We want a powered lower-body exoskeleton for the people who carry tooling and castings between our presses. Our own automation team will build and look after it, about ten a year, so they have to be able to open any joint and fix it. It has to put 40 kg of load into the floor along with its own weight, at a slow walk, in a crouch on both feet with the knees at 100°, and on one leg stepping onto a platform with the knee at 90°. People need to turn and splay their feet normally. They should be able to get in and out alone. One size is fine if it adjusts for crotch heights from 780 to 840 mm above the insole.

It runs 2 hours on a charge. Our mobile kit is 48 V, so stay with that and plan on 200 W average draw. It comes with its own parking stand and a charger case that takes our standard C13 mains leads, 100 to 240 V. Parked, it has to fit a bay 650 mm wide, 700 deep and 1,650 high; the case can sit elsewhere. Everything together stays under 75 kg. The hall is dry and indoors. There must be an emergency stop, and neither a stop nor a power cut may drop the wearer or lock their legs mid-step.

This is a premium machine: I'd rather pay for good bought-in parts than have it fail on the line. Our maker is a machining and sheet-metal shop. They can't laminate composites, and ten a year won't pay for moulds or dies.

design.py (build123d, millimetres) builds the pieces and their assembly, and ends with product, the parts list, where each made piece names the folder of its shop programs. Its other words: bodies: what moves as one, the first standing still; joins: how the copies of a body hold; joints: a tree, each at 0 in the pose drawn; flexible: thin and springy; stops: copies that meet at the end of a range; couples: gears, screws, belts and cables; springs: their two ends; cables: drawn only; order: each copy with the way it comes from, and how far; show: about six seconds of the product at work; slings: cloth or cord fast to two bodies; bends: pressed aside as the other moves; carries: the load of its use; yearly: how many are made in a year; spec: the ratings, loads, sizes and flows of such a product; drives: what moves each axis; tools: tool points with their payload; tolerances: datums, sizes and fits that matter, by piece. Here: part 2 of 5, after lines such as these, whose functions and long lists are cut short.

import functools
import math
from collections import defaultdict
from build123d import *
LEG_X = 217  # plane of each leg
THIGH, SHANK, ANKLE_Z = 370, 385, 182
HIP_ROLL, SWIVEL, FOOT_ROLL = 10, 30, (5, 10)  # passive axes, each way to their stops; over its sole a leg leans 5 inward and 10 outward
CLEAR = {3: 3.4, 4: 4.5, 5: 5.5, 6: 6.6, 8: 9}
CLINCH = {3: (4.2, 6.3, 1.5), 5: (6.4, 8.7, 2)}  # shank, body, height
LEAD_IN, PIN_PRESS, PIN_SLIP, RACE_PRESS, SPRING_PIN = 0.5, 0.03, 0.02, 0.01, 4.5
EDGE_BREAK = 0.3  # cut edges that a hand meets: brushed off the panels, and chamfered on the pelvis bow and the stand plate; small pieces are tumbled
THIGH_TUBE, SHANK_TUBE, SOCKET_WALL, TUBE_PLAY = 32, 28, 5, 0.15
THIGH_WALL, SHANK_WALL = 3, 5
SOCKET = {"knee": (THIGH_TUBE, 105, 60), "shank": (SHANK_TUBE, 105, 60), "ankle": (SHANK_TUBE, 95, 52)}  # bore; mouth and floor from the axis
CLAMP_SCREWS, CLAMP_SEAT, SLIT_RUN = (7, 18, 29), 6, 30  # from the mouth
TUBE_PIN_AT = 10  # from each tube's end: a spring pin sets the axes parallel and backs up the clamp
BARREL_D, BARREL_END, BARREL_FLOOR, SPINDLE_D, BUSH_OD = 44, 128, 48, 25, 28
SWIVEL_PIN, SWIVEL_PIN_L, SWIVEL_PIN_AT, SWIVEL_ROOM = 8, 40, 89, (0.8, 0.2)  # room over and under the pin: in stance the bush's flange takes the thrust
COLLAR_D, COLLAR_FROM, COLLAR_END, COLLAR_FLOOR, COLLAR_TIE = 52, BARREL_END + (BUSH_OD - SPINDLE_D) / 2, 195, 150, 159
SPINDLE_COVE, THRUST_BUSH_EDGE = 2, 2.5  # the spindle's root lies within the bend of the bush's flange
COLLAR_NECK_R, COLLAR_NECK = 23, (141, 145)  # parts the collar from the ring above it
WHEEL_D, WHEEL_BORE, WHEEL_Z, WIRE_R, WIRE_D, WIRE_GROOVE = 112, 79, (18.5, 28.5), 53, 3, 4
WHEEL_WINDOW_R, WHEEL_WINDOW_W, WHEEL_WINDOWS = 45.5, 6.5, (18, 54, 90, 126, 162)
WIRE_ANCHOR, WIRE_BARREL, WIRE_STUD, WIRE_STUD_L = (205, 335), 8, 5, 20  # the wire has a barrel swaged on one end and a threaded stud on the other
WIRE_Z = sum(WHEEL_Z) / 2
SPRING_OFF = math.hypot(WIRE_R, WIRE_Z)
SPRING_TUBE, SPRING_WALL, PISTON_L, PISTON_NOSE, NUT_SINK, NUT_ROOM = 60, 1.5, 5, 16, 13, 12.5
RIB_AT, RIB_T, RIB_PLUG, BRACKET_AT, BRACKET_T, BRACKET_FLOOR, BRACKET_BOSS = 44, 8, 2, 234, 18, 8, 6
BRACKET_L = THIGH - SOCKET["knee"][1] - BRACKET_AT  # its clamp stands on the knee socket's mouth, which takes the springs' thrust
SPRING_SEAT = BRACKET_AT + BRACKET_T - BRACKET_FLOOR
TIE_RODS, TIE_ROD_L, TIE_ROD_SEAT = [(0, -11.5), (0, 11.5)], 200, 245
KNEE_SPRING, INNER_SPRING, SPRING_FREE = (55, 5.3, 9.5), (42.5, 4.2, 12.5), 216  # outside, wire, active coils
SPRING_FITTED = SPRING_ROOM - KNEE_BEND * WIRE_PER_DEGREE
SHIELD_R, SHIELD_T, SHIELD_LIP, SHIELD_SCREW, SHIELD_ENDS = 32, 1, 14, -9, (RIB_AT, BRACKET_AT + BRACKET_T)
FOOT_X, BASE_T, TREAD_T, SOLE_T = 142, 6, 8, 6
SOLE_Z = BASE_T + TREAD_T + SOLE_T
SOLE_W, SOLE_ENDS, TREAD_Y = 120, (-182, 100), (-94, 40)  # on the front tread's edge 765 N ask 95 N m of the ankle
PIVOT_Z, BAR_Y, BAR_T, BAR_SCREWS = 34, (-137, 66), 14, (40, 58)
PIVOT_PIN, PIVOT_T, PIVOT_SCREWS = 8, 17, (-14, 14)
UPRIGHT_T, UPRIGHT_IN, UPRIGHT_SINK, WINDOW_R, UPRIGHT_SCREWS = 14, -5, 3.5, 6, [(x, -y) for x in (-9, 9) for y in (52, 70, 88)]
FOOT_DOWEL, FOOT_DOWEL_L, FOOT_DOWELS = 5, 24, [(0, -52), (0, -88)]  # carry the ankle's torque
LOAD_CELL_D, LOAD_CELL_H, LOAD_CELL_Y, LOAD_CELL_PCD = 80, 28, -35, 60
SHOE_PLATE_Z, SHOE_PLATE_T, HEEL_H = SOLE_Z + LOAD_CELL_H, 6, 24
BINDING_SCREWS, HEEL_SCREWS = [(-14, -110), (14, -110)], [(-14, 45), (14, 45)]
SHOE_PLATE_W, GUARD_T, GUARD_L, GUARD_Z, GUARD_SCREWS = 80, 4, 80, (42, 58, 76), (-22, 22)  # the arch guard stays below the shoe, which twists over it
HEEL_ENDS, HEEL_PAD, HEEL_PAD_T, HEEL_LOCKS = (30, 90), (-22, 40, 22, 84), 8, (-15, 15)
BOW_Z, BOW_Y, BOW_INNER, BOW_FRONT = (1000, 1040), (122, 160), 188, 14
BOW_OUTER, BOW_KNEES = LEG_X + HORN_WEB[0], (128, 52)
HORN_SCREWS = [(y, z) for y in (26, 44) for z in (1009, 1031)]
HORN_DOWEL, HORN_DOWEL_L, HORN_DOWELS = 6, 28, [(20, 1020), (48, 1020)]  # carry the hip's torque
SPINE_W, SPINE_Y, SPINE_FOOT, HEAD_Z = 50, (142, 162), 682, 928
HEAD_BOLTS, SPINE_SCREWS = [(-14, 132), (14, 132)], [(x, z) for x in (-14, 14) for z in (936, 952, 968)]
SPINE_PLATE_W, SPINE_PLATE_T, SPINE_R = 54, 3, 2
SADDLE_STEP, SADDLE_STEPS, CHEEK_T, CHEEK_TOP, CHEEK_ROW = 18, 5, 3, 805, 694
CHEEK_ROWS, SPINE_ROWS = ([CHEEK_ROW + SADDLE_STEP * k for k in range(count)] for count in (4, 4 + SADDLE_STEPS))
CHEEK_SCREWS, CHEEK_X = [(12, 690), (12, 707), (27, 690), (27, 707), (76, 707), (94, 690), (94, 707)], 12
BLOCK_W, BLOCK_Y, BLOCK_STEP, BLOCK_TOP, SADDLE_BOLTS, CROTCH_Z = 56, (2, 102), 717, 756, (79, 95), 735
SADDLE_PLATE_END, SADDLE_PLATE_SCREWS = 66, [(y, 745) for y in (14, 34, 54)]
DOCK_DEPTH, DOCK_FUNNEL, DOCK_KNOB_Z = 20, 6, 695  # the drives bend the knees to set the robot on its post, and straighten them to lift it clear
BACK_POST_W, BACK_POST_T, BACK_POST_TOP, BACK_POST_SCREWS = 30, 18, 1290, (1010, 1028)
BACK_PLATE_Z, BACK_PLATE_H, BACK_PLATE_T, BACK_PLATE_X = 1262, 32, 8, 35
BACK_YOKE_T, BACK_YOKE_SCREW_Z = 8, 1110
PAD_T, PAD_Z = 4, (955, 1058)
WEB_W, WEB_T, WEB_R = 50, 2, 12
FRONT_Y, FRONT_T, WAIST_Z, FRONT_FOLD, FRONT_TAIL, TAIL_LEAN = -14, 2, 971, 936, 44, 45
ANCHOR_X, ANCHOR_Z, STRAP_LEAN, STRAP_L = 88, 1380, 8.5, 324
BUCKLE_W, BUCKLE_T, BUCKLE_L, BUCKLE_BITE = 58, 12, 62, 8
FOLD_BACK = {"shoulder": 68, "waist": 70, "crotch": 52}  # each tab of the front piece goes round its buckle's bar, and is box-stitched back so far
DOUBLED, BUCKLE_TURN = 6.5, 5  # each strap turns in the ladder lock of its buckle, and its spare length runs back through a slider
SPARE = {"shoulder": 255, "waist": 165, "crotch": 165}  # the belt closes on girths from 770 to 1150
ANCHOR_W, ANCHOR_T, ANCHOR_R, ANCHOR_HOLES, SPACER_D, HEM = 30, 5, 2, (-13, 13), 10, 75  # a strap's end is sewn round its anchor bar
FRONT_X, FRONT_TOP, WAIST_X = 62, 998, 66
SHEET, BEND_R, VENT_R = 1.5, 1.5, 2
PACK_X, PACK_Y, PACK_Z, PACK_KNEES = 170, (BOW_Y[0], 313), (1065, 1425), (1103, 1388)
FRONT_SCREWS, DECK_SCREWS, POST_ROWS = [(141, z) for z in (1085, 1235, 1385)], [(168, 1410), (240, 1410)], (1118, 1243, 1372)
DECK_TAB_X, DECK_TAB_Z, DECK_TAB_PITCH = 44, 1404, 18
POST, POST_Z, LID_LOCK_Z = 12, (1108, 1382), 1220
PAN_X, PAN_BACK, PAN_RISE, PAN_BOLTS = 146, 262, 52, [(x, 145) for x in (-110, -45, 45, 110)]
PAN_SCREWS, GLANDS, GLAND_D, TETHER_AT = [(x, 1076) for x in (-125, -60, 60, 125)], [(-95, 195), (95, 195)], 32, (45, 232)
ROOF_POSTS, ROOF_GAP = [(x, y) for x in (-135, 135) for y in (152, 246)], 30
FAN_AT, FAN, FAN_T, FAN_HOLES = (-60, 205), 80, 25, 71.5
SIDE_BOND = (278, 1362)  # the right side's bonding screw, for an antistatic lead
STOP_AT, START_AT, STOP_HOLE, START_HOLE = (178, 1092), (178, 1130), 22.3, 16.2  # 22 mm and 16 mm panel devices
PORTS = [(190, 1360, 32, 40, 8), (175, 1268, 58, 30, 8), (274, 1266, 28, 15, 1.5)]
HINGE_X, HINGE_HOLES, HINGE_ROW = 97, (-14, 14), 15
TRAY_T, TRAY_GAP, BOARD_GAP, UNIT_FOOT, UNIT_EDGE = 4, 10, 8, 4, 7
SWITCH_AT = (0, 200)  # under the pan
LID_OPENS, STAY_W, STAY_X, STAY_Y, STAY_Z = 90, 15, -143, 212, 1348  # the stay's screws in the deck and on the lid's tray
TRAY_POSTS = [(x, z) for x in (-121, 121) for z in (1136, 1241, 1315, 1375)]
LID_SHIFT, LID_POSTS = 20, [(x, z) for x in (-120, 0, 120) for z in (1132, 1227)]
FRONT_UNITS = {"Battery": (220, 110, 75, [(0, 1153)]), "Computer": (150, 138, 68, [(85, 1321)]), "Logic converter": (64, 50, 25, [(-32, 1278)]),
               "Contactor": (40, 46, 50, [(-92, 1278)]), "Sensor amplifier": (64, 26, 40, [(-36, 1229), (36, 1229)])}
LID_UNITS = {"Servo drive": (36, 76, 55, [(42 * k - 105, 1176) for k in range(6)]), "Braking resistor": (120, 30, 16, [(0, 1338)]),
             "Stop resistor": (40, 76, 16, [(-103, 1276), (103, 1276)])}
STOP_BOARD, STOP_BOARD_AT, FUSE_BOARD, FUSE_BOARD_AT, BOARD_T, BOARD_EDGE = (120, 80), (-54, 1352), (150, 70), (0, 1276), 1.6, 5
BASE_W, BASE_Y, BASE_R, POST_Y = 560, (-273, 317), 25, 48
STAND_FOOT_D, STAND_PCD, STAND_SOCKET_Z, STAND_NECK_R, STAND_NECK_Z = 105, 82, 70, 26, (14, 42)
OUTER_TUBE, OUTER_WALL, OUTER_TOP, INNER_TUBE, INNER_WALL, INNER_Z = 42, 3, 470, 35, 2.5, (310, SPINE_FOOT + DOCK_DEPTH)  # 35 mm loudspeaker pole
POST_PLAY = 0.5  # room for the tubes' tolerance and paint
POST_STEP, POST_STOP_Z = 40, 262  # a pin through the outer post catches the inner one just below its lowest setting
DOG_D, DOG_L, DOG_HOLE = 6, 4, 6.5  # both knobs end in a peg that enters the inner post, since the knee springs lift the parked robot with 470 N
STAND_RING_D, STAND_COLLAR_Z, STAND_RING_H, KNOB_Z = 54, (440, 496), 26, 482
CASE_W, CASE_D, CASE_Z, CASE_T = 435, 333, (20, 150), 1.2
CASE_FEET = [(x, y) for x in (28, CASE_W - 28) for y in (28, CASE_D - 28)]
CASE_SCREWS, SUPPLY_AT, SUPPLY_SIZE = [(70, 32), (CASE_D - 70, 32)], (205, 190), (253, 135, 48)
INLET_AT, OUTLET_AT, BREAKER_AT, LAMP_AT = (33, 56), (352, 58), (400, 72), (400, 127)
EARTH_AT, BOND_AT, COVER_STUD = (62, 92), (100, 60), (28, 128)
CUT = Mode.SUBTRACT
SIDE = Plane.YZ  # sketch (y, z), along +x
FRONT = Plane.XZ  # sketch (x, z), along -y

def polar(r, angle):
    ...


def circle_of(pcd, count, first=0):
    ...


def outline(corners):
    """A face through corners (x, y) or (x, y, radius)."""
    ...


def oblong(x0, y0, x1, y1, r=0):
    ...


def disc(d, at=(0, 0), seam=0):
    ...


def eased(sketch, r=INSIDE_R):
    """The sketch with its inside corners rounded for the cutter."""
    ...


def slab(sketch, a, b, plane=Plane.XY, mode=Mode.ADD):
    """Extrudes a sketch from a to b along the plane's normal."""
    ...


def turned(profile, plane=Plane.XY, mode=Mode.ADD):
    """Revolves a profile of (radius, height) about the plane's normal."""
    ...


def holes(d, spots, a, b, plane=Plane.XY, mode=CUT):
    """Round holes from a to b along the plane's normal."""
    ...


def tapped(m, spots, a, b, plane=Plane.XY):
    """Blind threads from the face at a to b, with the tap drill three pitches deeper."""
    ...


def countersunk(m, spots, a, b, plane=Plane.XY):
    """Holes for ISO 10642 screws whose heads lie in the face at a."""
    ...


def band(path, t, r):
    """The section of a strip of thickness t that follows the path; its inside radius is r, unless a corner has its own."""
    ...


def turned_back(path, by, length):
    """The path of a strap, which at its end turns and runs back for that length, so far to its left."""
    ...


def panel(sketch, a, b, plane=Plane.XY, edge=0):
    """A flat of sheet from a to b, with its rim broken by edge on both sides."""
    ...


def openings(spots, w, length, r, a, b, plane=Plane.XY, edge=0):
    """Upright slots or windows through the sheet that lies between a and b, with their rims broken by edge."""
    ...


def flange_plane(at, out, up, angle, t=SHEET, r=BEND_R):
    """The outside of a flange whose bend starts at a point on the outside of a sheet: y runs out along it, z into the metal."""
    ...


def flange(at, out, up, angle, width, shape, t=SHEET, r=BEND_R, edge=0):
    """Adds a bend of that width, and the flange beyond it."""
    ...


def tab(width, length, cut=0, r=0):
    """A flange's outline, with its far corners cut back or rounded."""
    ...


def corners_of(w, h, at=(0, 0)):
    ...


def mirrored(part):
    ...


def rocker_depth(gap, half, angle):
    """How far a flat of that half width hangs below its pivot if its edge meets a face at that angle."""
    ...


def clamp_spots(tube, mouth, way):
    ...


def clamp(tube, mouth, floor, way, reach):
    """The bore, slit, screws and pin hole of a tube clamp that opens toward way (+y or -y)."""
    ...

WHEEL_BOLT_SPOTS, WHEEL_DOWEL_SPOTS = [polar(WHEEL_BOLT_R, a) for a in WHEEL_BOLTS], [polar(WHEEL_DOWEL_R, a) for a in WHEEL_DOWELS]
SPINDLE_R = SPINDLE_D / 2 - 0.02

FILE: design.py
THIGH_SPINDLE = [(6, -BARREL_FLOOR - 2), (SPINDLE_R - 1, -BARREL_FLOOR - 2), (SPINDLE_R, -BARREL_FLOOR - 4), (SPINDLE_R, -COLLAR_FROM, SPINDLE_COVE), (20, -COLLAR_FROM), (COLLAR_D / 2, -COLLAR_FROM - 3),
                 (COLLAR_D / 2, -COLLAR_NECK[0]), (COLLAR_NECK_R, -COLLAR_NECK[0]), (COLLAR_NECK_R, -COLLAR_NECK[1]), (COLLAR_D / 2, -COLLAR_NECK[1]),
                 (COLLAR_D / 2, 1 - COLLAR_END), (COLLAR_D / 2 - 1, -COLLAR_END), (THIGH_TUBE / 2 + TUBE_PLAY / 2 + LEAD_IN, -COLLAR_END), (THIGH_TUBE / 2 + TUBE_PLAY / 2, LEAD_IN - COLLAR_END),
                 (THIGH_TUBE / 2 + TUBE_PLAY / 2, -COLLAR_FLOOR), (6, -COLLAR_FLOOR)]


def make_thigh_spindle():
    """Along y, as it lies in the thigh."""
    with BuildPart() as part:
        turned(THIGH_SPINDLE, Plane.ZX)
        clamp(THIGH_TUBE, COLLAR_END, COLLAR_FLOOR, -1, COLLAR_D / 2)
        holes(9.5, clamp_spots(THIGH_TUBE, COLLAR_END, -1), -COLLAR_D / 2, -CLAMP_SEAT - 2)  # the threads end on a flat
        holes(SWIVEL_PIN - PIN_PRESS, [(0, -SWIVEL_PIN_AT)], -SPINDLE_D, SPINDLE_D)
    return part.part


def tube(d, wall, length, pins=()):
    with BuildPart() as part:
        slab(disc(d, seam=90) - disc(d - 2 * wall, seam=90), 0, length)
        for z in pins:
            holes(SPRING_PIN, [(0, z)], -d, d, SIDE)
    return part.part


THIGH_TUBE_L = THIGH - COLLAR_FLOOR - SOCKET["knee"][2]
SHANK_TUBE_L = SHANK - SOCKET["shank"][2] - SOCKET["ankle"][2]
SPRING_TUBE_L = SPRING_SEAT - RIB_AT - RIB_T


def make_thigh_tube():
    return tube(THIGH_TUBE, THIGH_WALL, THIGH_TUBE_L, (TUBE_PIN_AT, THIGH_TUBE_L - TUBE_PIN_AT))


def make_shank_tube():
    return tube(SHANK_TUBE, SHANK_WALL, SHANK_TUBE_L, (TUBE_PIN_AT, SHANK_TUBE_L - TUBE_PIN_AT))


def make_spring_tube():
    return tube(SPRING_TUBE, SPRING_WALL, SPRING_TUBE_L)


def make_knee_spring():
    return tube(*KNEE_SPRING[:2], SPRING_FITTED)  # the coils are drawn as their envelope


def make_inner_knee_spring():
    return tube(*INNER_SPRING[:2], SPRING_FITTED)  # the coils are drawn as their envelope


SPRING_BORE = SPRING_TUBE - 2 * SPRING_WALL
PISTON_R, NOSE_R, STUD_R = SPRING_BORE / 2 - 0.3, math.floor(INNER_SPRING[0] - 2 * INNER_SPRING[1] - 1) / 2, CLEAR[WIRE_STUD] / 2
PISTON = [(STUD_R, -PISTON_NOSE), (NOSE_R - 1, -PISTON_NOSE), (NOSE_R, 1 - PISTON_NOSE), (NOSE_R, 0), (PISTON_R - 0.5, 0), (PISTON_R, 0.5), (PISTON_R, PISTON_L - 0.5), (PISTON_R - 0.5, PISTON_L),
          (NUT_ROOM / 2, PISTON_L), (NUT_ROOM / 2, PISTON_L - NUT_SINK), (STUD_R, PISTON_L - NUT_SINK)]


def make_spring_piston():
    with BuildPart() as part:
        turned(PISTON)  # the wire's nut lies in the recess
        holes(7, TIE_RODS, -PISTON_NOSE, PISTON_L)
    return part.part


def rib_outline():
    """The edge that carries the thigh cover; the thigh lies toward -x."""
    return disc(2 * SHIELD_R) & oblong(0, -SHIELD_R, SHIELD_R, SHIELD_R)


def rib_threads(z):
    for edge in (1, -1):
        tapped(3, [(SHIELD_SCREW, z)], edge * SHIELD_R, edge * (SHIELD_R - 7), FRONT)


TUBE_SEAT = SPRING_TUBE + 0.2


def make_cover_rib():
    """It plugs the spring tube; a socket reaches the wire's nut through its middle."""
    back = [(0, SHIELD_R), (-SHIELD_LIP, SHIELD_R, 2), (-SPRING_TUBE / 2, 12, 24)]
    with BuildPart() as part:
        slab(rib_outline() + outline(back + [(x, -y, *r) for x, y, *r in back[::-1]]), 0, RIB_T)
        holes(SPRING_BORE - 0.4, [(0, 0)], -RIB_PLUG, 0, mode=Mode.ADD)
        holes(NUT_ROOM, [(0, 0)], -RIB_PLUG, RIB_T)
        holes(6, TIE_RODS, -RIB_PLUG, RIB_T)
        rib_threads(RIB_T / 2)
    return part.part


BRACKET_X, BRACKET_EAR, BRACKET_SCREW_Z = -SPRING_OFF - 27, 8, BRACKET_FLOOR / 2 - BRACKET_T
BRACKET_SCREWS = [(BRACKET_X, -8), (BRACKET_X, 8 - BRACKET_L)]


def make_spring_bracket():
    web = [(0, SHIELD_R), (-SHIELD_LIP - 2, SHIELD_R, 2), (-SPRING_OFF, 17)]
    collar, floor = disc(THIGH_TUBE + 11, (-SPRING_OFF, 0), 180) + oblong(BRACKET_X - 5.5, -BRACKET_EAR, -SPRING_OFF, BRACKET_EAR, 2), BRACKET_FLOOR - BRACKET_T
    with BuildPart() as part:
        slab(eased(rib_outline() + outline(web + [(x, -y, *r) for x, y, *r in web[::-1]]) + collar, 3.2), -BRACKET_T, 0)
        slab(eased(collar, 3.2), -BRACKET_L, -BRACKET_T)
        holes(TUBE_SEAT, [(0, 0)], floor, 0)
        holes(2 * NOSE_R, [(0, 0)], floor, floor + BRACKET_BOSS, mode=Mode.ADD)  # centres the inner spring
        holes(CLEAR[6], [(0, 0), *TIE_RODS], -BRACKET_T, 0)
        holes(10.5, TIE_RODS, -BRACKET_T, BRACKET_AT - TIE_ROD_SEAT)
        holes(THIGH_TUBE + TUBE_PLAY, [(-SPRING_OFF, 0)], -BRACKET_L, 0)
        slab(oblong(BRACKET_X - 7, -2.5, -SPRING_OFF, 2.5), -BRACKET_L, 0, mode=CUT)
        holes(CLEAR[5], BRACKET_SCREWS, 0, BRACKET_EAR + 1, FRONT)
        holes(5, BRACKET_SCREWS, -BRACKET_EAR - 1, 0, FRONT)
        rib_threads(BRACKET_SCREW_Z)
    return part.part


SHIELD_ROWS = (RIB_AT + RIB_T / 2, BRACKET_AT - BRACKET_SCREW_Z)


def make_thigh_cover(edge=EDGE_BREAK):
    """z runs up the thigh from the hip axis."""
    r = SHIELD_R + SHIELD_T
    with BuildPart() as part:
        shell = (disc(2 * r, seam=180) - disc(2 * SHIELD_R, seam=180)) & oblong(0, -r, r, r)
        slab(shell + oblong(-SHIELD_LIP, SHIELD_R, 0, r) + oblong(-SHIELD_LIP, -r, 0, -SHIELD_R), -SHIELD_ENDS[1], -SHIELD_ENDS[0])
        if edge:
            chamfer([e for e in part.edges() if e.length > 2 * SHIELD_T and abs(e.center().X) > SHIELD_T], edge)  # all round its rim
        holes(CLEAR[3], [(SHIELD_SCREW, -z) for z in SHIELD_ROWS], -r, r, FRONT)
    return part.part


WIRE_ROOT, GROOVE_Z, BARREL_SEAT = WIRE_R - WIRE_D / 2, (WIRE_Z - WIRE_GROOVE / 2, WIRE_Z + WIRE_GROOVE / 2), WIRE_BARREL + 0.2
KNEE_WHEEL = [(WHEEL_BORE / 2, WHEEL_Z[0]), (WHEEL_D / 2, WHEEL_Z[0]), (WHEEL_D / 2, GROOVE_Z[0]), (WIRE_ROOT, GROOVE_Z[0]), (WIRE_ROOT, GROOVE_Z[1]), (WHEEL_D / 2, GROOVE_Z[1]), (WHEEL_D / 2, WHEEL_Z[1]), (WHEEL_BORE / 2, WHEEL_Z[1])]


def make_knee_wheel():
    """It slips off its dowels, so that the drive can be opened."""
    with BuildPart() as part:
        turned(KNEE_WHEEL)
        with BuildSketch(Plane.XY.offset(WHEEL_Z[0])):
            for middle in WHEEL_WINDOWS:
                SlotArc(CenterArc((0, 0), WHEEL_WINDOW_R, middle - 10, 20, mode=Mode.PRIVATE), WHEEL_WINDOW_W)
        extrude(amount=WHEEL_Z[1] - WHEEL_Z[0], mode=CUT)
        countersunk(4, WHEEL_BOLT_SPOTS, *WHEEL_Z[::-1])
        holes(FOOT_DOWEL + PIN_SLIP, WHEEL_DOWEL_SPOTS, *WHEEL_Z)
        # A seat for either leg's barrel. It lies on the wire's own circle and opens through both flanges: the barrel slides in with its wire
        # pointing outward, and the wire is then swung down into the groove, which it leaves without a kink
        holes(BARREL_SEAT, [polar(WIRE_R, a) for a in WIRE_ANCHOR], *WHEEL_Z)
    return part.part


# ======================================================================== foot
UPRIGHT_HOLES = [(x, ANKLE_Z + y) for x, y in UPRIGHT_SCREWS], [(y, z) for y in BAR_Y for z in BAR_SCREWS]


def make_foot_upright():
    """Flat: x runs to the heel, y up. The sole's pivots lie 70 beside it, so each step twists it with 54 N m."""
    with BuildPart() as part:
        slab(outline([(-20, 140, 4), (22, 140, 4), (77, 72, 12), (77, 27, 5), (55, 27, 4), (50, 60, 12), (20, 79, 20), (-100, 47, 14), (-114, 27, 4), (-148, 27, 6), (-148, 70, 12)]), 0, UPRIGHT_T)
        for window in ([(-24, 77), (-24, 127), (-54, 110), (-54, 69)], [(-66, 66), (-66, 103), (-90, 90), (-90, 60)], [(-102, 57), (-102, 84), (-124, 72), (-124, 51)], [(24, 90), (24, 121), (55, 80)]):
            slab(outline([(*c, WINDOW_R) for c in window]), 0, UPRIGHT_T, mode=CUT)
        holes(CLEAR[5], UPRIGHT_HOLES[0], 0, UPRIGHT_T)
        for face in (0, UPRIGHT_T - UPRIGHT_SINK):  # sunk on both faces, so that it serves either foot
            holes(10.5, UPRIGHT_HOLES[0], face, face + UPRIGHT_SINK)
        holes(CLEAR[6], UPRIGHT_HOLES[1], 0, UPRIGHT_T)
        holes(FOOT_DOWEL - PIN_PRESS, [(x, ANKLE_Z + y) for x, y in FOOT_DOWELS], 0, UPRIGHT_T)
    return part.part


BAR_END, BAR_LUG = LEG_X + UPRIGHT_IN - FOOT_X, 22


def make_cross_bar():
    """Flat: the pivot is the origin, x runs outward, y up. Its inner edge and its slanted underside stop the sole's roll."""
    low, end = (-rocker_depth(PIVOT_Z - SOLE_Z, x, angle) for x, angle in zip((BAR_LUG, BAR_END), FOOT_ROLL))
    heel, post = BAR_END - (end - low) / math.tan(math.radians(FOOT_ROLL[1])), BAR_END - 18
    with BuildPart() as part:
        slab(outline([(-BAR_LUG, low), (heel, low), (BAR_END, end), (BAR_END, 31), (post, 31, 3), (post, 8, 5), (-BAR_LUG, 8, 4)]), -BAR_T / 2, BAR_T / 2)
        holes(6, [(0, 0)], -BAR_T / 2, BAR_T / 2)
        tapped(6, [(z - PIVOT_Z, 0) for z in BAR_SCREWS], BAR_END, BAR_END - 13, SIDE)
    return part.part


PIVOT_FACE = BAR_T / 2 + 1.1
PIVOT_SEAT = BAR_T / 2 + 12 - PIVOT_FACE - 0.1
PIVOT_Y = (BAR_Y[0] - PIVOT_FACE - PIVOT_T / 2, BAR_Y[1] + PIVOT_FACE + PIVOT_T / 2)


def make_pivot_block():
    """The pivot is the z axis, y is up."""
    low = SOLE_Z - PIVOT_Z
    with BuildPart() as part:
        slab(outline([(-21, low), (21, low), (21, 12, 4), (-21, 12, 4)]), 0, PIVOT_T)
        holes(10, [(0, 0)], 0, PIVOT_T)  # flanged bush, 10 H7
        holes(14, [(0, 0)], PIVOT_SEAT, PIVOT_T)
        tapped(5, [(x, PIVOT_T / 2) for x in PIVOT_SCREWS], -low, -low - 12, FRONT)
    return part.part


LOAD_CELL_HOLES = [(x, LOAD_CELL_Y + y) for x, y in circle_of(LOAD_CELL_PCD, 4, 45)]
SOLE_SCREWS = [(x, y) for y in PIVOT_Y for x in PIVOT_SCREWS]


def make_sole_plate():
    half, (toe, heel) = SOLE_W / 2, SOLE_ENDS
    with BuildPart() as part:
        slab(outline([(half - 24, toe, 12), (half, toe + 24, 12), (half, heel - 24, 12), (half - 24, heel, 12), (24 - half, heel, 12), (-half, heel - 24, 12), (-half, toe + 24, 12), (24 - half, toe, 12)]), -SOLE_T, 0)
        countersunk(5, LOAD_CELL_HOLES + SOLE_SCREWS, -SOLE_T, 0)
    return part.part


def make_tread():
    with BuildPart() as part:
        slab(oblong(-50, -30, 50, 30, 6), 0, TREAD_T)
    return part.part


GUARD_HOLES = [(LOAD_CELL_Y + y, SHOE_PLATE_Z + SHOE_PLATE_T / 2) for y in GUARD_SCREWS]


def make_arch_guard():
    """Flat: x runs to the heel, y up."""
    (low, shoulder, top), toe, heel = GUARD_Z, LOAD_CELL_Y - GUARD_L / 2, LOAD_CELL_Y + GUARD_L / 2
    r = (GUARD_L ** 2 / 4 + (top - shoulder) ** 2) / (2 * (top - shoulder))
    with BuildPart() as part:
        slab(oblong(toe, low, heel, top, 2) & disc(2 * r, (LOAD_CELL_Y, top - r), 270), 0, GUARD_T)
        holes(CLEAR[3], GUARD_HOLES, 0, GUARD_T)
    return part.part


def make_shoe_plate():
    half = [(30, -152, 8), (SHOE_PLATE_W / 2, -120, 20), (SHOE_PLATE_W / 2, 10, 20), (32, 30, 20), (32, 90, 3)]
    with BuildPart() as part:
        slab(outline(half + [(-x, y, r) for x, y, r in half[::-1]]), 0, SHOE_PLATE_T)
        for edge in (1, -1):  # for the arch guard, on either foot
            tapped(3, [(y, z - SHOE_PLATE_Z) for y, z in GUARD_HOLES], edge * SHOE_PLATE_W / 2, edge * (SHOE_PLATE_W / 2 - 7.5), SIDE)
        countersunk(5, LOAD_CELL_HOLES, SHOE_PLATE_T, 0)
        countersunk(5, BINDING_SCREWS + HEEL_SCREWS, 0, SHOE_PLATE_T)
    return part.part


HEEL_LOCK_SPOTS = [(x, HEEL_H - HEEL_PAD_T / 2 - 1) for x in HEEL_LOCKS]


def make_heel_block():
    with BuildPart() as part:
        slab(oblong(-32, HEEL_ENDS[0], 32, HEEL_ENDS[1], 3), 0, HEEL_H)
        slab(oblong(*HEEL_PAD, 3.2), HEEL_H - HEEL_PAD_T, HEEL_H, mode=CUT)
        tapped(5, HEEL_SCREWS, 0, 11.5)
        holes(4, HEEL_LOCK_SPOTS, -HEEL_ENDS[1], -HEEL_PAD[3], FRONT)
    return part.part


def make_heel_pad():
    with BuildPart() as part:
        slab(oblong(*HEEL_PAD, 4), 0, HEEL_PAD_T)
    return part.part


# ======================================================================== pelvis, spine and saddle mount
def make_pelvis_bow():
    half = [(BOW_KNEES[0], BOW_Y[1], 40), (BOW_OUTER, BOW_KNEES[1] + 8, 14), (BOW_OUTER, BOW_FRONT, 2), (BOW_INNER, BOW_FRONT, 2), (BOW_INNER, BOW_KNEES[1], 20), (BOW_KNEES[0], BOW_Y[0], 20)]
    pockets = oblong(54, 127, 101, 155, 7)
    with BuildPart() as part:
        slab(outline(half + [(-x, y, r) for x, y, r in half[::-1]]), *BOW_Z)
        slab(pockets + pockets.mirror(Plane.YZ), BOW_Z[0], BOW_Z[1] - 5, mode=CUT)
        holes(CLEAR[8], HEAD_BOLTS, *BOW_Z)
        holes(14, HEAD_BOLTS, BOW_Z[1] - 9, BOW_Z[1])
        tapped(6, PAN_BOLTS, BOW_Z[1], BOW_Z[1] - 13)
        tapped(6, [(0, z) for z in BACK_POST_SCREWS], -BOW_Y[0], -BOW_Y[0] - 14, FRONT)
        for side in (1, -1):
            holes(6, HORN_SCREWS, side * (BOW_INNER - 2), side * BOW_OUTER, SIDE)
            holes(HORN_DOWEL - PIN_PRESS, HORN_DOWELS, side * (BOW_INNER - 4), side * BOW_OUTER, SIDE)
    return part.part

WAIST_SCREWS, CROTCH_SCREWS = [(0, WAIST_Z + v) for v in ANCHOR_HOLES], [(v, CROTCH_Z) for v in ANCHOR_HOLES]
SHOULDER_SCREWS = [(s * (ANCHOR_X + x), ANCHOR_Z + z) for s in (1, -1) for x, z in (polar(v, -STRAP_LEAN) for v in ANCHOR_HOLES)]
BACK_PLATE_SCREWS = [(x, BACK_PLATE_Z) for x in (-BACK_PLATE_X, BACK_PLATE_X)]
BACK_YOKE_SCREWS = SHOULDER_SCREWS + BACK_PLATE_SCREWS + [(0, BACK_YOKE_SCREW_Z)]


def make_spine_head():
    with BuildPart() as part:
        slab(oblong(-SPINE_W / 2, BOW_Y[0], SPINE_W / 2, SPINE_Y[0]), HEAD_Z, BOW_Z[0])
        tapped(8, HEAD_BOLTS, BOW_Z[0], BOW_Z[0] - 16)
        holes(5, SPINE_SCREWS + WAIST_SCREWS, -BOW_Y[0], -SPINE_Y[0], FRONT)
    return part.part


CHEEK_HOLES = [(x, z) for x in (-CHEEK_X, CHEEK_X) for z in CHEEK_ROWS]


def make_spine():
    with BuildPart() as part:
        slab(oblong(-SPINE_W / 2, SPINE_Y[0], SPINE_W / 2, SPINE_Y[1], SPINE_R), SPINE_FOOT, BOW_Z[0])
        holes(CLEAR[5], SPINE_SCREWS, -SPINE_Y[0], -SPINE_Y[1], FRONT)
        tapped(5, [(x, z) for x in (-CHEEK_X, CHEEK_X) for z in SPINE_ROWS], -SPINE_Y[1], 11 - SPINE_Y[1], FRONT)
    return part.part


def make_spine_plate():
    """Flat: x across, y up."""
    with BuildPart() as part:
        slab(oblong(-SPINE_PLATE_W / 2, HEAD_Z, SPINE_PLATE_W / 2, BOW_Z[0], 2), 0, SPINE_PLATE_T)
        holes(CLEAR[5], SPINE_SCREWS, 0, SPINE_PLATE_T)
    return part.part


CHEEK_BACK = SPINE_Y[1] + CHEEK_T


@functools.cache
def make_left_saddle_cheek():
    x, y, t = BLOCK_W / 2 + CHEEK_T, SPINE_Y[1] - CHEEK_T, CHEEK_T
    with BuildPart() as part:
        slab(outline([(BLOCK_Y[0], SPINE_FOOT, 2), (y, SPINE_FOOT), (y, CHEEK_TOP), (128, CHEEK_TOP, 3), (128, 745, 10), (104, BLOCK_STEP, 10), (BLOCK_Y[0], BLOCK_STEP, 2)]), x - t, x, SIDE)
        flange((x, y, (SPINE_FOOT + CHEEK_TOP) / 2), (0, 1, 0), (-1, 0, 0), 90, CHEEK_TOP - SPINE_FOOT, tab(CHEEK_TOP - SPINE_FOOT, x - 2 * t - 0.5), t, t)
        holes(CLEAR[5], CHEEK_SCREWS, x - t, x, SIDE)
        half_steps = [z + SADDLE_STEP / 2 for z in CHEEK_ROWS[::2]]
        holes(CLEAR[5], [(CHEEK_X, z) for z in CHEEK_ROWS + half_steps], -SPINE_Y[1], -CHEEK_BACK, FRONT)
    return part.part


def make_right_saddle_cheek():
    return mirrored(make_left_saddle_cheek())


def make_saddle_block():
    dock = [(0, SPINE_FOOT), (INNER_R + DOCK_FUNNEL, SPINE_FOOT), (INNER_R, SPINE_FOOT + DOCK_FUNNEL), (INNER_R, INNER_Z[1]), (0, INNER_Z[1])]
    with BuildPart() as part:
        slab(oblong(-BLOCK_W / 2, BLOCK_Y[0], BLOCK_W / 2, BLOCK_Y[1], 2), SPINE_FOOT, BLOCK_TOP)
        turned(dock, Plane((0, POST_Y, 0)), CUT)  # takes the 35 mm stand post
        holes(CLEAR[6], [(0, y) for y in SADDLE_BOLTS], SPINE_FOOT, BLOCK_TOP)
        for side in (1, -1):
            tapped(5, CHEEK_SCREWS + SADDLE_PLATE_SCREWS, side * BLOCK_W / 2, side * (BLOCK_W / 2 - 10), SIDE)
        tapped(5, CROTCH_SCREWS, -BLOCK_Y[0], -BLOCK_Y[0] - 10, FRONT)
        holes(CLEAR[8], [(0, DOCK_KNOB_Z)], -BLOCK_Y[0], -BLOCK_Y[0] - 12, FRONT)
        holes(8, [(0, DOCK_KNOB_Z)], -BLOCK_Y[0], -POST_Y, FRONT)
    return part.part


def make_saddle_plate():
    """Flat: x is the robot's y, y is up."""
    with BuildPart() as part:
        slab(oblong(BLOCK_Y[0], BLOCK_STEP + 1, SADDLE_PLATE_END, BLOCK_TOP, 2), 0, CHEEK_T)
        holes(CLEAR[5], SADDLE_PLATE_SCREWS, 0, CHEEK_T)
    return part.part


BACK_POST_Y = BOW_Y[0] - BACK_POST_T


def make_back_post():
    with BuildPart() as part:
        slab(oblong(-BACK_POST_W / 2, BOW_Z[0], BACK_POST_W / 2, BACK_POST_TOP, 4), -BOW_Y[0], -BACK_POST_Y, FRONT)
        slab(oblong(-BACK_POST_W, BACK_PLATE_Z - BACK_PLATE_H / 2 - 0.2, BACK_POST_W, BACK_PLATE_Z + BACK_PLATE_H / 2 + 0.2), -BOW_Y[0], BACK_PLATE_T - BOW_Y[0], FRONT, CUT)
        holes(CLEAR[6], [(0, z) for z in BACK_POST_SCREWS], -BOW_Y[0], -BACK_POST_Y, FRONT)
        holes(CLEAR[5], [(0, BACK_PLATE_Z), (0, BACK_YOKE_SCREW_Z)], -BOW_Y[0], -BACK_POST_Y, FRONT)
        holes(11, [(0, BACK_YOKE_SCREW_Z)], -BACK_POST_Y, -BACK_POST_Y - 2, FRONT)
    return part.part


def make_back_plate():
    with BuildPart() as part:
        slab(oblong(-46, -BACK_PLATE_H / 2, 46, BACK_PLATE_H / 2, 3), 0, BACK_PLATE_T)
        holes(CLEAR[5], [(-BACK_PLATE_X, 0), (BACK_PLATE_X, 0)], 0, BACK_PLATE_T)
        holes(5, [(0, 0)], 0, BACK_PLATE_T)
    return part.part


def make_back_yoke():
    """Flat: x across, y up. Behind the pack's front it leads the shoulder straps' pull into the back post"""
    half = [(24, BACK_YOKE_SCREW_Z - 15, 6), (24, 1222, 20), (46, 1246, 10), (46, 1276, 20), (112, 1362, 8), (112, ANCHOR_Z + 13, 6), (65, ANCHOR_Z + 13, 6), (65, 1370, 12)]
    with BuildPart() as part:
        slab(outline(half + [(0, 1286, 12)] + [(-x, z, r) for x, z, r in half[::-1]]), 0, BACK_YOKE_T)
        holes(5, BACK_YOKE_SCREWS, 0, BACK_YOKE_T)
    return part.part


# ======================================================================== harness
def inside_bow(by):
    """The two corners of a line that follows the bow's inner face at that distance."""
    half_turn = math.atan2(BOW_INNER - BOW_KNEES[0], BOW_Y[0] - BOW_KNEES[1]) / 2
    return (BOW_INNER - by, BOW_KNEES[1] - by * math.tan(half_turn)), (BOW_KNEES[0] - by * math.tan(math.pi / 4 - half_turn), BOW_Y[0] - by)


def make_hip_pad():
    (x, _), (_, y) = knees = inside_bow(PAD_T / 2)
    with BuildPart() as part:
        slab(band([(x, 0), *knees, (22, y)], PAD_T, WEB_R + WEB_T), (PAD_Z[0] - PAD_Z[1]) / 2, (PAD_Z[1] - PAD_Z[0]) / 2)
        for end in (1, -1):
            slab(outline([(0, end * 26), (0, end * 56), (30, end * 56)]), x - PAD_T, x + PAD_T, SIDE, CUT)
    return part.part


LOOP, LOOP_END = ANCHOR_T + WEB_T, (ANCHOR_W + WEB_T) / 2  # the hems are drawn open, without their box stitch
SHOULDER_PATH = [(BOW_Y[0] - WEB_T / 2, LOOP_END), (BOW_Y[0] - WEB_T / 2, -22), (97, -60), (84, -175), (40, -265), (FRONT_Y, -298), (FRONT_Y, -STRAP_L - BUCKLE_TURN)]


def make_strap_anchor():
    with BuildPart() as part:
        slab(oblong(-ANCHOR_W / 2, 0, ANCHOR_W / 2, ANCHOR_T, ANCHOR_R), -WEB_W / 2, WEB_W / 2, SIDE)
        holes(CLEAR[5], [(x, 0) for x in ANCHOR_HOLES], 0, ANCHOR_T)
    return part.part


def make_shoulder_strap():
    """Hangs from its anchor at z = 0. The holes clear the anchor's spacers and screws, and carry nothing."""
    path = turned_back(turned_back(SHOULDER_PATH, -DOUBLED, SPARE["shoulder"])[::-1], LOOP, HEM - 10)
    with BuildPart() as part:
        slab(band(path, WEB_T, WEB_R), -WEB_W / 2, WEB_W / 2, SIDE)
        holes(SPACER_D + 0.5, [(x, 0) for x in ANCHOR_HOLES], -BOW_Y[0], LOOP + WEB_T - BOW_Y[0], FRONT)
    return part.part


def make_waist_strap():
    knees = inside_bow(PAD_T + WEB_T / 2)
    half = [(WAIST_X + BUCKLE_L - BUCKLE_BITE - BUCKLE_TURN, FRONT_Y), (158, FRONT_Y), (knees[0][0], 4), *knees]
    path = turned_back(half + [(-x, y) for x, y in half[::-1]], DOUBLED, SPARE["waist"])
    with BuildPart() as part:
        slab(band(turned_back(path[::-1], -DOUBLED, SPARE["waist"]), WEB_T, WEB_R), -WEB_W / 2, WEB_W / 2)
        holes(SPACER_D + 0.5, [(0, z) for z in ANCHOR_HOLES], -BOW_Y[0], -BOW_KNEES[1], FRONT)
    return part.part


TAIL = flange_plane((0, FRONT_Y + FRONT_T / 2, FRONT_FOLD), (0, 0, -1), (0, -1, 0), TAIL_LEAN, FRONT_T, 4)
CROTCH_BUCKLE = TAIL.location * Pos(0, FRONT_TAIL + 2, FRONT_T / 2)


def make_crotch_strap():
    start = (CROTCH_BUCKLE * Pos(0, BUCKLE_L - BUCKLE_BITE - BUCKLE_TURN, 0)).position
    nose, end = -132, BLOCK_Y[0] - WEB_T / 2
    path = [(start.Y, start.Z), (nose, start.Z - (start.Y - nose) / math.tan(math.radians(TAIL_LEAN))), (nose, 772), (end, 768), (end, CROTCH_Z - LOOP_END)]
    with BuildPart() as part:
        slab(band(turned_back(turned_back(path, -LOOP, HEM)[::-1], DOUBLED, SPARE["crotch"]), WEB_T, WEB_R), -WEB_W / 2, WEB_W / 2, SIDE)
        holes(SPACER_D + 0.5, CROTCH_SCREWS, -BLOCK_Y[0], LOOP + WEB_T - BLOCK_Y[0], FRONT)
    return part.part


def make_harness_front():
    """Its five tabs are drawn folded back, without their box stitch"""
    half, tip = WEB_W / 2, STRAP_L - 2 * BUCKLE_BITE + BUCKLE_L
    hang = Location((ANCHOR_X, ANCHOR_Z), -STRAP_LEAN)
    right = oblong(0, FRONT_FOLD, FRONT_X, FRONT_TOP) + oblong(-half, -tip - 24, half, -tip).moved(hang) + oblong(0, WAIST_Z - half, WAIST_X + BUCKLE_BITE, WAIST_Z + half)
    (x, z, _), (lean, rise), end = (hang * Pos(0, -tip)).position, polar(1, 90 - STRAP_LEAN), FRONT_TAIL + 2 + BUCKLE_BITE

    def fold_back(at, out, up, name):
        flange(at, out, up, 180, WEB_W, tab(WEB_W, FOLD_BACK[name], 5), FRONT_T, (DOUBLED - FRONT_T) / 2)

    with BuildPart() as part:
        slab((right + right.mirror(Plane.YZ)).clean(), -FRONT_Y - FRONT_T / 2, FRONT_T / 2 - FRONT_Y, FRONT)
        flange((0, FRONT_Y + FRONT_T / 2, FRONT_FOLD), (0, 0, -1), (0, -1, 0), TAIL_LEAN, 2 * FRONT_X,
               outline([(-FRONT_X, 0), (FRONT_X, 0), (FRONT_X, 8, 6), (half, FRONT_TAIL - 4), (half, end), (-half, end), (-half, FRONT_TAIL - 4), (-FRONT_X, 8, 6)]), FRONT_T, 4)
        fold_back(TAIL.from_local_coords((0, end, 0)), TAIL.y_dir, TAIL.z_dir, "crotch")
        for s in (1, -1):
            fold_back((s * x, FRONT_Y - FRONT_T / 2, z), (s * lean, 0, rise), (0, 1, 0), "shoulder")
            fold_back((s * (WAIST_X + BUCKLE_BITE), FRONT_Y + FRONT_T / 2, WAIST_Z), (s, 0, 0), (0, -1, 0), "waist")
    return part.part


# ======================================================================== backpack
PACK_IN, BEND = PACK_X - SHEET, SHEET + BEND_R
POST_AT = (PACK_IN - POST / 2, PACK_Y[1] - SHEET - POST / 2)
DECK_TAB_SCREWS = [(DECK_TAB_X + k * DECK_TAB_PITCH / 2, DECK_TAB_Z) for k in (-1, 1)]


def make_pack_front(edge=EDGE_BREAK):
    height = PACK_Z[1] - PACK_Z[0]
    with BuildPart() as part:
        panel(oblong(BEND - PACK_IN, PACK_Z[0], PACK_IN - BEND, PACK_Z[1]), -PACK_Y[0] - SHEET, -PACK_Y[0], FRONT, edge)
        for side in (1, -1):
            flange((side * (PACK_IN - BEND), PACK_Y[0], sum(PACK_Z) / 2), (side, 0, 0), (0, 1, 0), 90, height, tab(height, 26, r=2), edge=edge)
        holes(CLINCH[3][0], FRONT_SCREWS, -PACK_X, PACK_X, SIDE)
        holes(CLEAR[3], TRAY_POSTS + PAN_SCREWS + DECK_TAB_SCREWS, -PACK_Y[0] - SHEET, -PACK_Y[0], FRONT)
        holes(CLEAR[5], BACK_YOKE_SCREWS, -PACK_Y[0] - SHEET, -PACK_Y[0], FRONT)
    return part.part


SIDE_SCREWS = FRONT_SCREWS + DECK_SCREWS + [(POST_AT[1], z) for z in POST_ROWS]


def pack_side(edge):
    """Flat: x is the robot's y, y is up."""
    (low, top), back = PACK_Z, PACK_Y[1]
    panel(outline([(131, low + 8), (139, low), (283, low), (back, PACK_KNEES[0]), (back, PACK_KNEES[1]), (286, top), (139, top), (131, top - 8)]), 0, SHEET, edge=edge)
    holes(CLEAR[3], SIDE_SCREWS, 0, SHEET)


def make_left_pack_side(edge=EDGE_BREAK):
    with BuildPart() as part:
        pack_side(edge)
        for y, z, w, h, r in PORTS:
            openings([(y, z)], w, h, r, 0, SHEET, edge=edge)
    return part.part


def make_right_pack_side(edge=EDGE_BREAK):
    with BuildPart() as part:
        pack_side(edge)
        holes(STOP_HOLE, [STOP_AT], 0, SHEET)
        holes(START_HOLE, [START_AT], 0, SHEET)
        holes(CLINCH[3][0], [SIDE_BOND], 0, SHEET)
    return part.part


PAN_REAR = flange_plane((0, PAN_BACK, BOW_Z[1]), (0, 1, 0), (0, 0, 1), PAN_RISE)
KNUCKLE_R = 3
KNUCKLE_ON_PAN = (PACK_Y[1] + KNUCKLE_R - PAN_REAR.origin.Y - KNUCKLE_R * math.sin(math.radians(PAN_RISE))) / math.cos(math.radians(PAN_RISE))
KNUCKLE_Z = PAN_REAR.from_local_coords((0, KNUCKLE_ON_PAN, -KNUCKLE_R)).Z
HINGE_SPOTS = [side * HINGE_X + x for side in (1, -1) for x in HINGE_HOLES]
SOCKET_BARREL, SOCKET_HOLES = 22, 26


def make_pack_pan(edge=EDGE_BREAK):
    z, front = BOW_Z[1], PACK_Y[0] + SHEET + BEND
    with BuildPart() as part:
        panel(oblong(-PAN_X, front, PAN_X, PAN_BACK), z, z + SHEET, edge=edge)
        flange((0, front, z), (0, -1, 0), (0, 0, 1), 90, 2 * PAN_X - 8, tab(2 * PAN_X - 8, 42, r=2), edge=edge)
        for side in (1, -1):
            flange((side * PAN_X, 195, z), (side, 0, 0), (0, 0, 1), 45, 126, tab(126, 28, 6), edge=edge)
        end, wide = KNUCKLE_ON_PAN - 2, PACK_IN - 0.5
        flange((0, PAN_BACK, z), (0, 1, 0), (0, 0, 1), PAN_RISE, 2 * PAN_X - 8, outline([(4 - PAN_X, 0), (PAN_X - 4, 0), (wide, 32), (wide, end), (-wide, end), (-wide, 32)]), edge=edge)
        holes(CLEAR[6], PAN_BOLTS, z, z + SHEET)
        holes(GLAND_D + 0.3, GLANDS, z, z + SHEET)
        holes(SOCKET_BARREL + 0.4, [TETHER_AT], z, z + SHEET)
        holes(START_HOLE, [SWITCH_AT], z, z + SHEET)
        holes(CLINCH[3][0], corners_of(SOCKET_HOLES, SOCKET_HOLES, TETHER_AT), z, z + SHEET)
        holes(CLINCH[3][0], PAN_SCREWS, -front, -PACK_Y[0], FRONT)
        holes(CLINCH[3][0], [(x, KNUCKLE_ON_PAN - HINGE_ROW) for x in HINGE_SPOTS], 0, SHEET, PAN_REAR)
    return part.part


def make_pack_deck(edge=EDGE_BREAK):
    z, front = PACK_Z[1], PACK_Y[0] + SHEET + BEND
    with BuildPart() as part:
        panel(oblong(BEND - PACK_IN, front, PACK_IN - BEND, 262), z - SHEET, z, edge=edge)
        flange((DECK_TAB_X, front, z), (0, -1, 0), (0, 0, -1), 90, 2 * DECK_TAB_PITCH, tab(2 * DECK_TAB_PITCH, 26, r=2), edge=edge)
        holes(CLINCH[3][0], DECK_TAB_SCREWS, -front, -PACK_Y[0], FRONT)
        for side in (1, -1):
            flange((side * (PACK_IN - BEND), 206, z), (side, 0, 0), (0, 0, -1), 90, 102, tab(102, 22, r=2), edge=edge)
        holes(CLINCH[3][0], DECK_SCREWS, -PACK_X, PACK_X, SIDE)
        holes(CLEAR[3], ROOF_POSTS, z - SHEET, z)
        holes(CLINCH[3][0], [(STAY_X, STAY_Y)], z - SHEET, z)
        holes(CLEAR[4], corners_of(FAN_HOLES, FAN_HOLES, FAN_AT), z - SHEET, z)
        openings([(FAN_AT[0] + 10 * k, FAN_AT[1]) for k in range(-3, 4)], 7, 56, VENT_R, z - SHEET, z, edge=edge)
    return part.part


ROOF_TOP = PACK_Z[1] + ROOF_GAP + SHEET


def make_pack_roof(edge=EDGE_BREAK):
    with BuildPart() as part:
        panel(oblong(-148, 141, 148, 256), ROOF_TOP - SHEET, ROOF_TOP, edge=edge)
        flange((0, 141, ROOF_TOP), (0, -1, 0), (0, 0, -1), 55, 288, outline([(-144, 0), (144, 0), (156, 28), (-156, 28)]), edge=edge)
        for side in (1, -1):
            flange((side * 148, 200, ROOF_TOP), (side, 0, 0), (0, 0, -1), 45, 108, outline([(-54, 0), (54, 0), (62, 27), (-62, 27)]), edge=edge)
        holes(CLEAR[3], ROOF_POSTS, ROOF_TOP - SHEET, ROOF_TOP)
    return part.part


LID_SCREWS = [(x + LID_SHIFT, z) for x, z in LID_POSTS]


def make_pack_lid(edge=EDGE_BREAK):
    y, wide = PACK_Y[1], PACK_IN - 0.5
    with BuildPart() as part:
        panel(oblong(-wide, KNUCKLE_Z + 3, wide, PACK_KNEES[1]), -y, SHEET - y, FRONT, edge)
        flange((0, y, PACK_KNEES[1]), (0, 0, 1), (0, -1, 0), 37, 2 * wide, outline([(-wide, 0), (wide, 0), (wide, 58), (148, 84), (-148, 84), (-wide, 58)]), edge=edge)
        holes(CLEAR[3], LID_SCREWS + [(-POST_AT[0], LID_LOCK_Z)], -y, SHEET - y, FRONT)
        holes(CLINCH[3][0], [(x, KNUCKLE_Z + HINGE_ROW) for x in HINGE_SPOTS], -y, SHEET - y, FRONT)
    return part.part


TRAY_FACE = PACK_Y[1] - SHEET - TRAY_GAP - TRAY_T


def make_lid_stay():
    """A webbing loop that is taut when the lid lies open"""
    top, back, hinge = PACK_Z[1] - SHEET - WEB_T / 2, TRAY_FACE - WEB_T / 2, Vector(PACK_Y[1] + KNUCKLE_R, KNUCKLE_Z)
    taut = (hinge + (Vector(back, STAY_Z) - hinge).rotate(Axis.Z, -LID_OPENS) - Vector(STAY_Y, top)).length
    cut_corners = 3 * (2 - math.pi / 2) * (WEB_R + WEB_T / 2)
    low = (back - STAY_Y + top + STAY_Z - cut_corners - taut) / 2
    with BuildPart() as part:
        slab(band([(STAY_Y - 20, top), (STAY_Y + 24, top), (STAY_Y + 24, low), (back, low), (back, STAY_Z + 20)], WEB_T, WEB_R), -STAY_W / 2, STAY_W / 2, SIDE)
        holes(CLEAR[3], [(0, STAY_Y)], top - WEB_T, top + WEB_T)
        holes(CLEAR[3], [(0, STAY_Z)], WEB_T - back, -WEB_T - back, FRONT)
    return part.part


def make_corner_post():
    with BuildPart() as part:
        slab(oblong(-POST / 2, -POST / 2, POST / 2, POST / 2), *POST_Z)
        holes(3, [(0, z) for z in POST_ROWS], -POST, POST, SIDE)
        holes(3, [(0, LID_LOCK_Z)], -POST, POST, FRONT)
    return part.part


def unit_holes(w, h, at=(0, 0)):
    """A small unit has two feet, a large one four."""
    if min(w, h) > 60:
        return corners_of(w - 2 * UNIT_EDGE, h - 2 * UNIT_EDGE, at)
    return [(at[0] + k * (w / 2 - UNIT_EDGE) * (w > h), at[1] + k * (h / 2 - UNIT_EDGE) * (w <= h)) for k in (-1, 1)]


def board_holes(size, at=(0, 0)):
    return corners_of(size[0] - 2 * BOARD_EDGE, size[1] - 2 * BOARD_EDGE, at)


def tray(edge, units, threads):
    """Flat: x across, y up"""
    with BuildPart() as part:
        slab(edge, 0, TRAY_T)
        holes(4, [p for w, h, _, spots in units.values() for at in spots for p in unit_holes(w, h, at)], 0, TRAY_T)
        holes(3, threads, 0, TRAY_T)
    return part.part


def make_front_tray():
    return tray(outline([(-130, 1112, 4), (-112, 1112), (-112, 1096, 4), (130, 1096, 4), (130, 1248), (158, 1248, 4), (158, 1394, 4), (-130, 1394, 4)]), FRONT_UNITS, TRAY_POSTS + board_holes(STOP_BOARD, STOP_BOARD_AT))


def make_drive_tray():
    x = STAY_X - LID_SHIFT
    edge = outline([(-128, 1124, 4), (128, 1124, 4), (128, 1360, 4), (x - 9, 1360, 4), (x - 9, STAY_Z - 12, 4), (-128, STAY_Z - 24, 6)])
    return tray(edge, LID_UNITS, LID_POSTS + board_holes(FUSE_BOARD, FUSE_BOARD_AT) + [(x, STAY_Z)])


def bare_board(size):
    with BuildPart() as part:
        slab(oblong(-size[0] / 2, -size[1] / 2, size[0] / 2, size[1] / 2), 0, BOARD_T)
        holes(3.2, board_holes(size), 0, BOARD_T)
    return part.part


def make_stop_board():
    return bare_board(STOP_BOARD)


def make_fuse_board():
    return bare_board(FUSE_BOARD)


# ======================================================================== stand
STAND_BOLTS = [(x, POST_Y + y) for x, y in circle_of(STAND_PCD, 4, 45)]
BASE_HOLES = corners_of(BASE_W - 56, BASE_Y[1] - BASE_Y[0] - 56, (0, sum(BASE_Y) / 2))
OUTER_R, INNER_R, RING_R = (OUTER_TUBE + POST_PLAY) / 2, (INNER_TUBE + POST_PLAY) / 2, STAND_RING_D / 2
STAND_FOOT = [(15, BASE_T), (STAND_FOOT_D / 2, BASE_T), (STAND_FOOT_D / 2, 11), (STAND_FOOT_D / 2 - 1, 12), (30, 12), (28, STAND_NECK_Z[0]), (STAND_NECK_R, STAND_NECK_Z[0]),
              (STAND_NECK_R, STAND_NECK_Z[1]), (28, STAND_NECK_Z[1]), (28, STAND_SOCKET_Z - 2), (26, STAND_SOCKET_Z),
              (OUTER_R + LEAD_IN, STAND_SOCKET_Z), (OUTER_R, STAND_SOCKET_Z - LEAD_IN), (OUTER_R, 12), (15, 12)]
STAND_COLLAR = [(OUTER_R, STAND_COLLAR_Z[0]), (26, STAND_COLLAR_Z[0]), (26, OUTER_TOP - 1), (RING_R, OUTER_TOP), (RING_R, STAND_COLLAR_Z[1] - 4), (RING_R - 4, STAND_COLLAR_Z[1]), (INNER_R, STAND_COLLAR_Z[1]),
                (INNER_R, OUTER_TOP), (OUTER_R, OUTER_TOP)]
STAND_RING = [(INNER_R, 0), (RING_R - 4, 0), (RING_R, 4), (RING_R, STAND_RING_H - 4), (RING_R - 4, STAND_RING_H), (INNER_R, STAND_RING_H)]
FOOT_SET_Z, COLLAR_SET_Z, HEIGHT_PIN, HEIGHT_PIN_Z = (48, 62), 453, 8, STAND_COLLAR_Z[1] + STAND_RING_H / 2


def make_stand_plate():
    with BuildPart() as part:
        slab(oblong(-BASE_W / 2, BASE_Y[0], BASE_W / 2, BASE_Y[1], BASE_R), 0, BASE_T)
        holes(9, BASE_HOLES, 0, BASE_T)
        holes(6, STAND_BOLTS, 0, BASE_T)
    return part.part


def make_stand_foot():
    with BuildPart() as part:
        turned(STAND_FOOT)
        holes(CLEAR[6], circle_of(STAND_PCD, 4, 45), BASE_T, 12)
        holes(6, [(0, z) for z in FOOT_SET_Z], 0, -30, FRONT)
    return part.part


def make_outer_post():
    return tube(OUTER_TUBE, OUTER_WALL, OUTER_TOP - 12, [POST_STOP_Z - 12])


def make_inner_post():
    with BuildPart() as part:
        slab(disc(INNER_TUBE) - disc(INNER_TUBE - 2 * INNER_WALL), *INNER_Z)
        steps = [POST_STEP * k for k in range(-1, 4)]
        holes(HEIGHT_PIN + 0.2, [(0, HEIGHT_PIN_Z - z) for z in steps], -INNER_TUBE, INNER_TUBE, SIDE)
        holes(DOG_HOLE, [(0, KNOB_Z - z) for z in steps] + [(0, DOCK_KNOB_Z)], 0, INNER_TUBE, FRONT)
    return part.part


def make_stand_collar():
    with BuildPart() as part:
        turned(STAND_COLLAR)
        holes(8, [(0, KNOB_Z)], 0, 30, FRONT)
        holes(5, [(0, COLLAR_SET_Z)], 0, 30, SIDE)
    return part.part


def make_height_ring():
    with BuildPart() as part:
        turned(STAND_RING)
        holes(HEIGHT_PIN + 0.2, [(0, STAND_RING_H / 2)], -30, 0, SIDE)
        holes(HEIGHT_PIN, [(0, STAND_RING_H / 2)], 0, 30, SIDE)
    return part.part


# ======================================================================== supply case
CASE_BEND = 2 * CASE_T
INLET_HOLES, BREAKER_HOLES = [(INLET_AT[0], INLET_AT[1] + z) for z in (-20, 20)], corners_of(22, 50, BREAKER_AT)
SUPPLY_HOLES = corners_of(SUPPLY_SIZE[0] - 24, SUPPLY_SIZE[1] - 24, SUPPLY_AT)


def make_supply_tray(edge=EDGE_BREAK):
    (low, top), t, inset = CASE_Z, CASE_T, CASE_T + CASE_BEND
    with BuildPart() as part:
        panel(oblong(inset, CASE_BEND, CASE_W - inset, CASE_D - CASE_BEND), low, low + t, edge=edge)
        wide, high = CASE_W - 2 * inset - 4, top - low - CASE_BEND - t - 0.5
        wall = outline([(-wide / 2, 0), (wide / 2, 0), (wide / 2, 3), (wide / 2 + 3, 3), (wide / 2 + 3, high), (-wide / 2 - 3, high), (-wide / 2 - 3, 3), (-wide / 2, 3)])
        for way, y in ((-1, CASE_BEND), (1, CASE_D - CASE_BEND)):
            flange((CASE_W / 2, y, low), (0, way, 0), (0, 0, 1), 90, wide, wall, t, t, edge)
        for way, x in ((-1, inset), (1, CASE_W - inset)):
            flange((x, CASE_D / 2, low), (way, 0, 0), (0, 0, 1), 90, CASE_D - 40, tab(CASE_D - 40, 19, r=2), t, t, edge)
        holes(CLINCH[3][0], CASE_SCREWS, 0, CASE_W, SIDE)
        holes(CLINCH[5][0], CASE_FEET, low, low + t)
        holes(CLEAR[4], SUPPLY_HOLES + [EARTH_AT, BOND_AT], low, low + t)
        for y in (0, CASE_D - t):
            openings([(72 + 20.5 * k, z) for k in range(13) for z in (60, 98)], 8, 28, VENT_R, -y - t, -y, FRONT, edge)
        slab(oblong(INLET_AT[0] - 10, INLET_AT[1] - 14, INLET_AT[0] + 10, INLET_AT[1] + 14, 2), -t, 0, FRONT, CUT)  # IEC 60320 C14
        slab(oblong(BREAKER_AT[0] - 16, BREAKER_AT[1] - 16, BREAKER_AT[0] + 16, BREAKER_AT[1] + 16, 2), -t, 0, FRONT, CUT)
        holes(CLINCH[3][0], INLET_HOLES + corners_of(SOCKET_HOLES, SOCKET_HOLES, OUTLET_AT), -t, 0, FRONT)
        holes(SOCKET_BARREL + 0.4, [OUTLET_AT], -t, 0, FRONT)
        holes(CLEAR[3], BREAKER_HOLES, -t, 0, FRONT)
        holes(START_HOLE, [LAMP_AT], -t, 0, FRONT)
    return part.part


def make_supply_cover(edge=EDGE_BREAK):
    (low, top), t = CASE_Z, CASE_T
    with BuildPart() as part:
        panel(oblong(CASE_BEND, 0, CASE_W - CASE_BEND, CASE_D), top - t, top, edge=edge)
        for way, x in ((-1, CASE_BEND), (1, CASE_W - CASE_BEND)):
            flange((x, CASE_D / 2, top), (way, 0, 0), (0, 0, -1), 90, CASE_D, tab(CASE_D, top - low - CASE_BEND), t, t, edge)
        openings([(CASE_W / 2 + 20 * (k - 9), CASE_D / 2 + 54 * j) for k in range(19) for j in range(-2, 3)], 8, 30, VENT_R, top - t, top, edge=edge)
        for x in (0, CASE_W - t):
            openings([(CASE_D / 2 + 43 * (k - 2.5), z) for k in range(6) for z in (66, 106)], 10, 28, VENT_R, x, x + t, SIDE, edge)
        holes(4, [COVER_STUD], 0, t, SIDE)
        holes(CLEAR[3], CASE_SCREWS, 0, CASE_W, SIDE)
    return part.part


# ======================================================================== bought parts
def lathed(profile):
    with BuildPart() as part:
        turned(profile)
    return part.part


def ring(bore, d, z0, z1):
    return lathed([(bore / 2, z0), (d / 2, z0), (d / 2, z1), (bore / 2, z1)])


def key_socket(across, top, depth):
    with BuildSketch(mode=Mode.PRIVATE) as hexagon:
        RegularPolygon(across / 2, 6, major_radius=False)
    slab(hexagon.sketch, top - depth, top, mode=CUT)
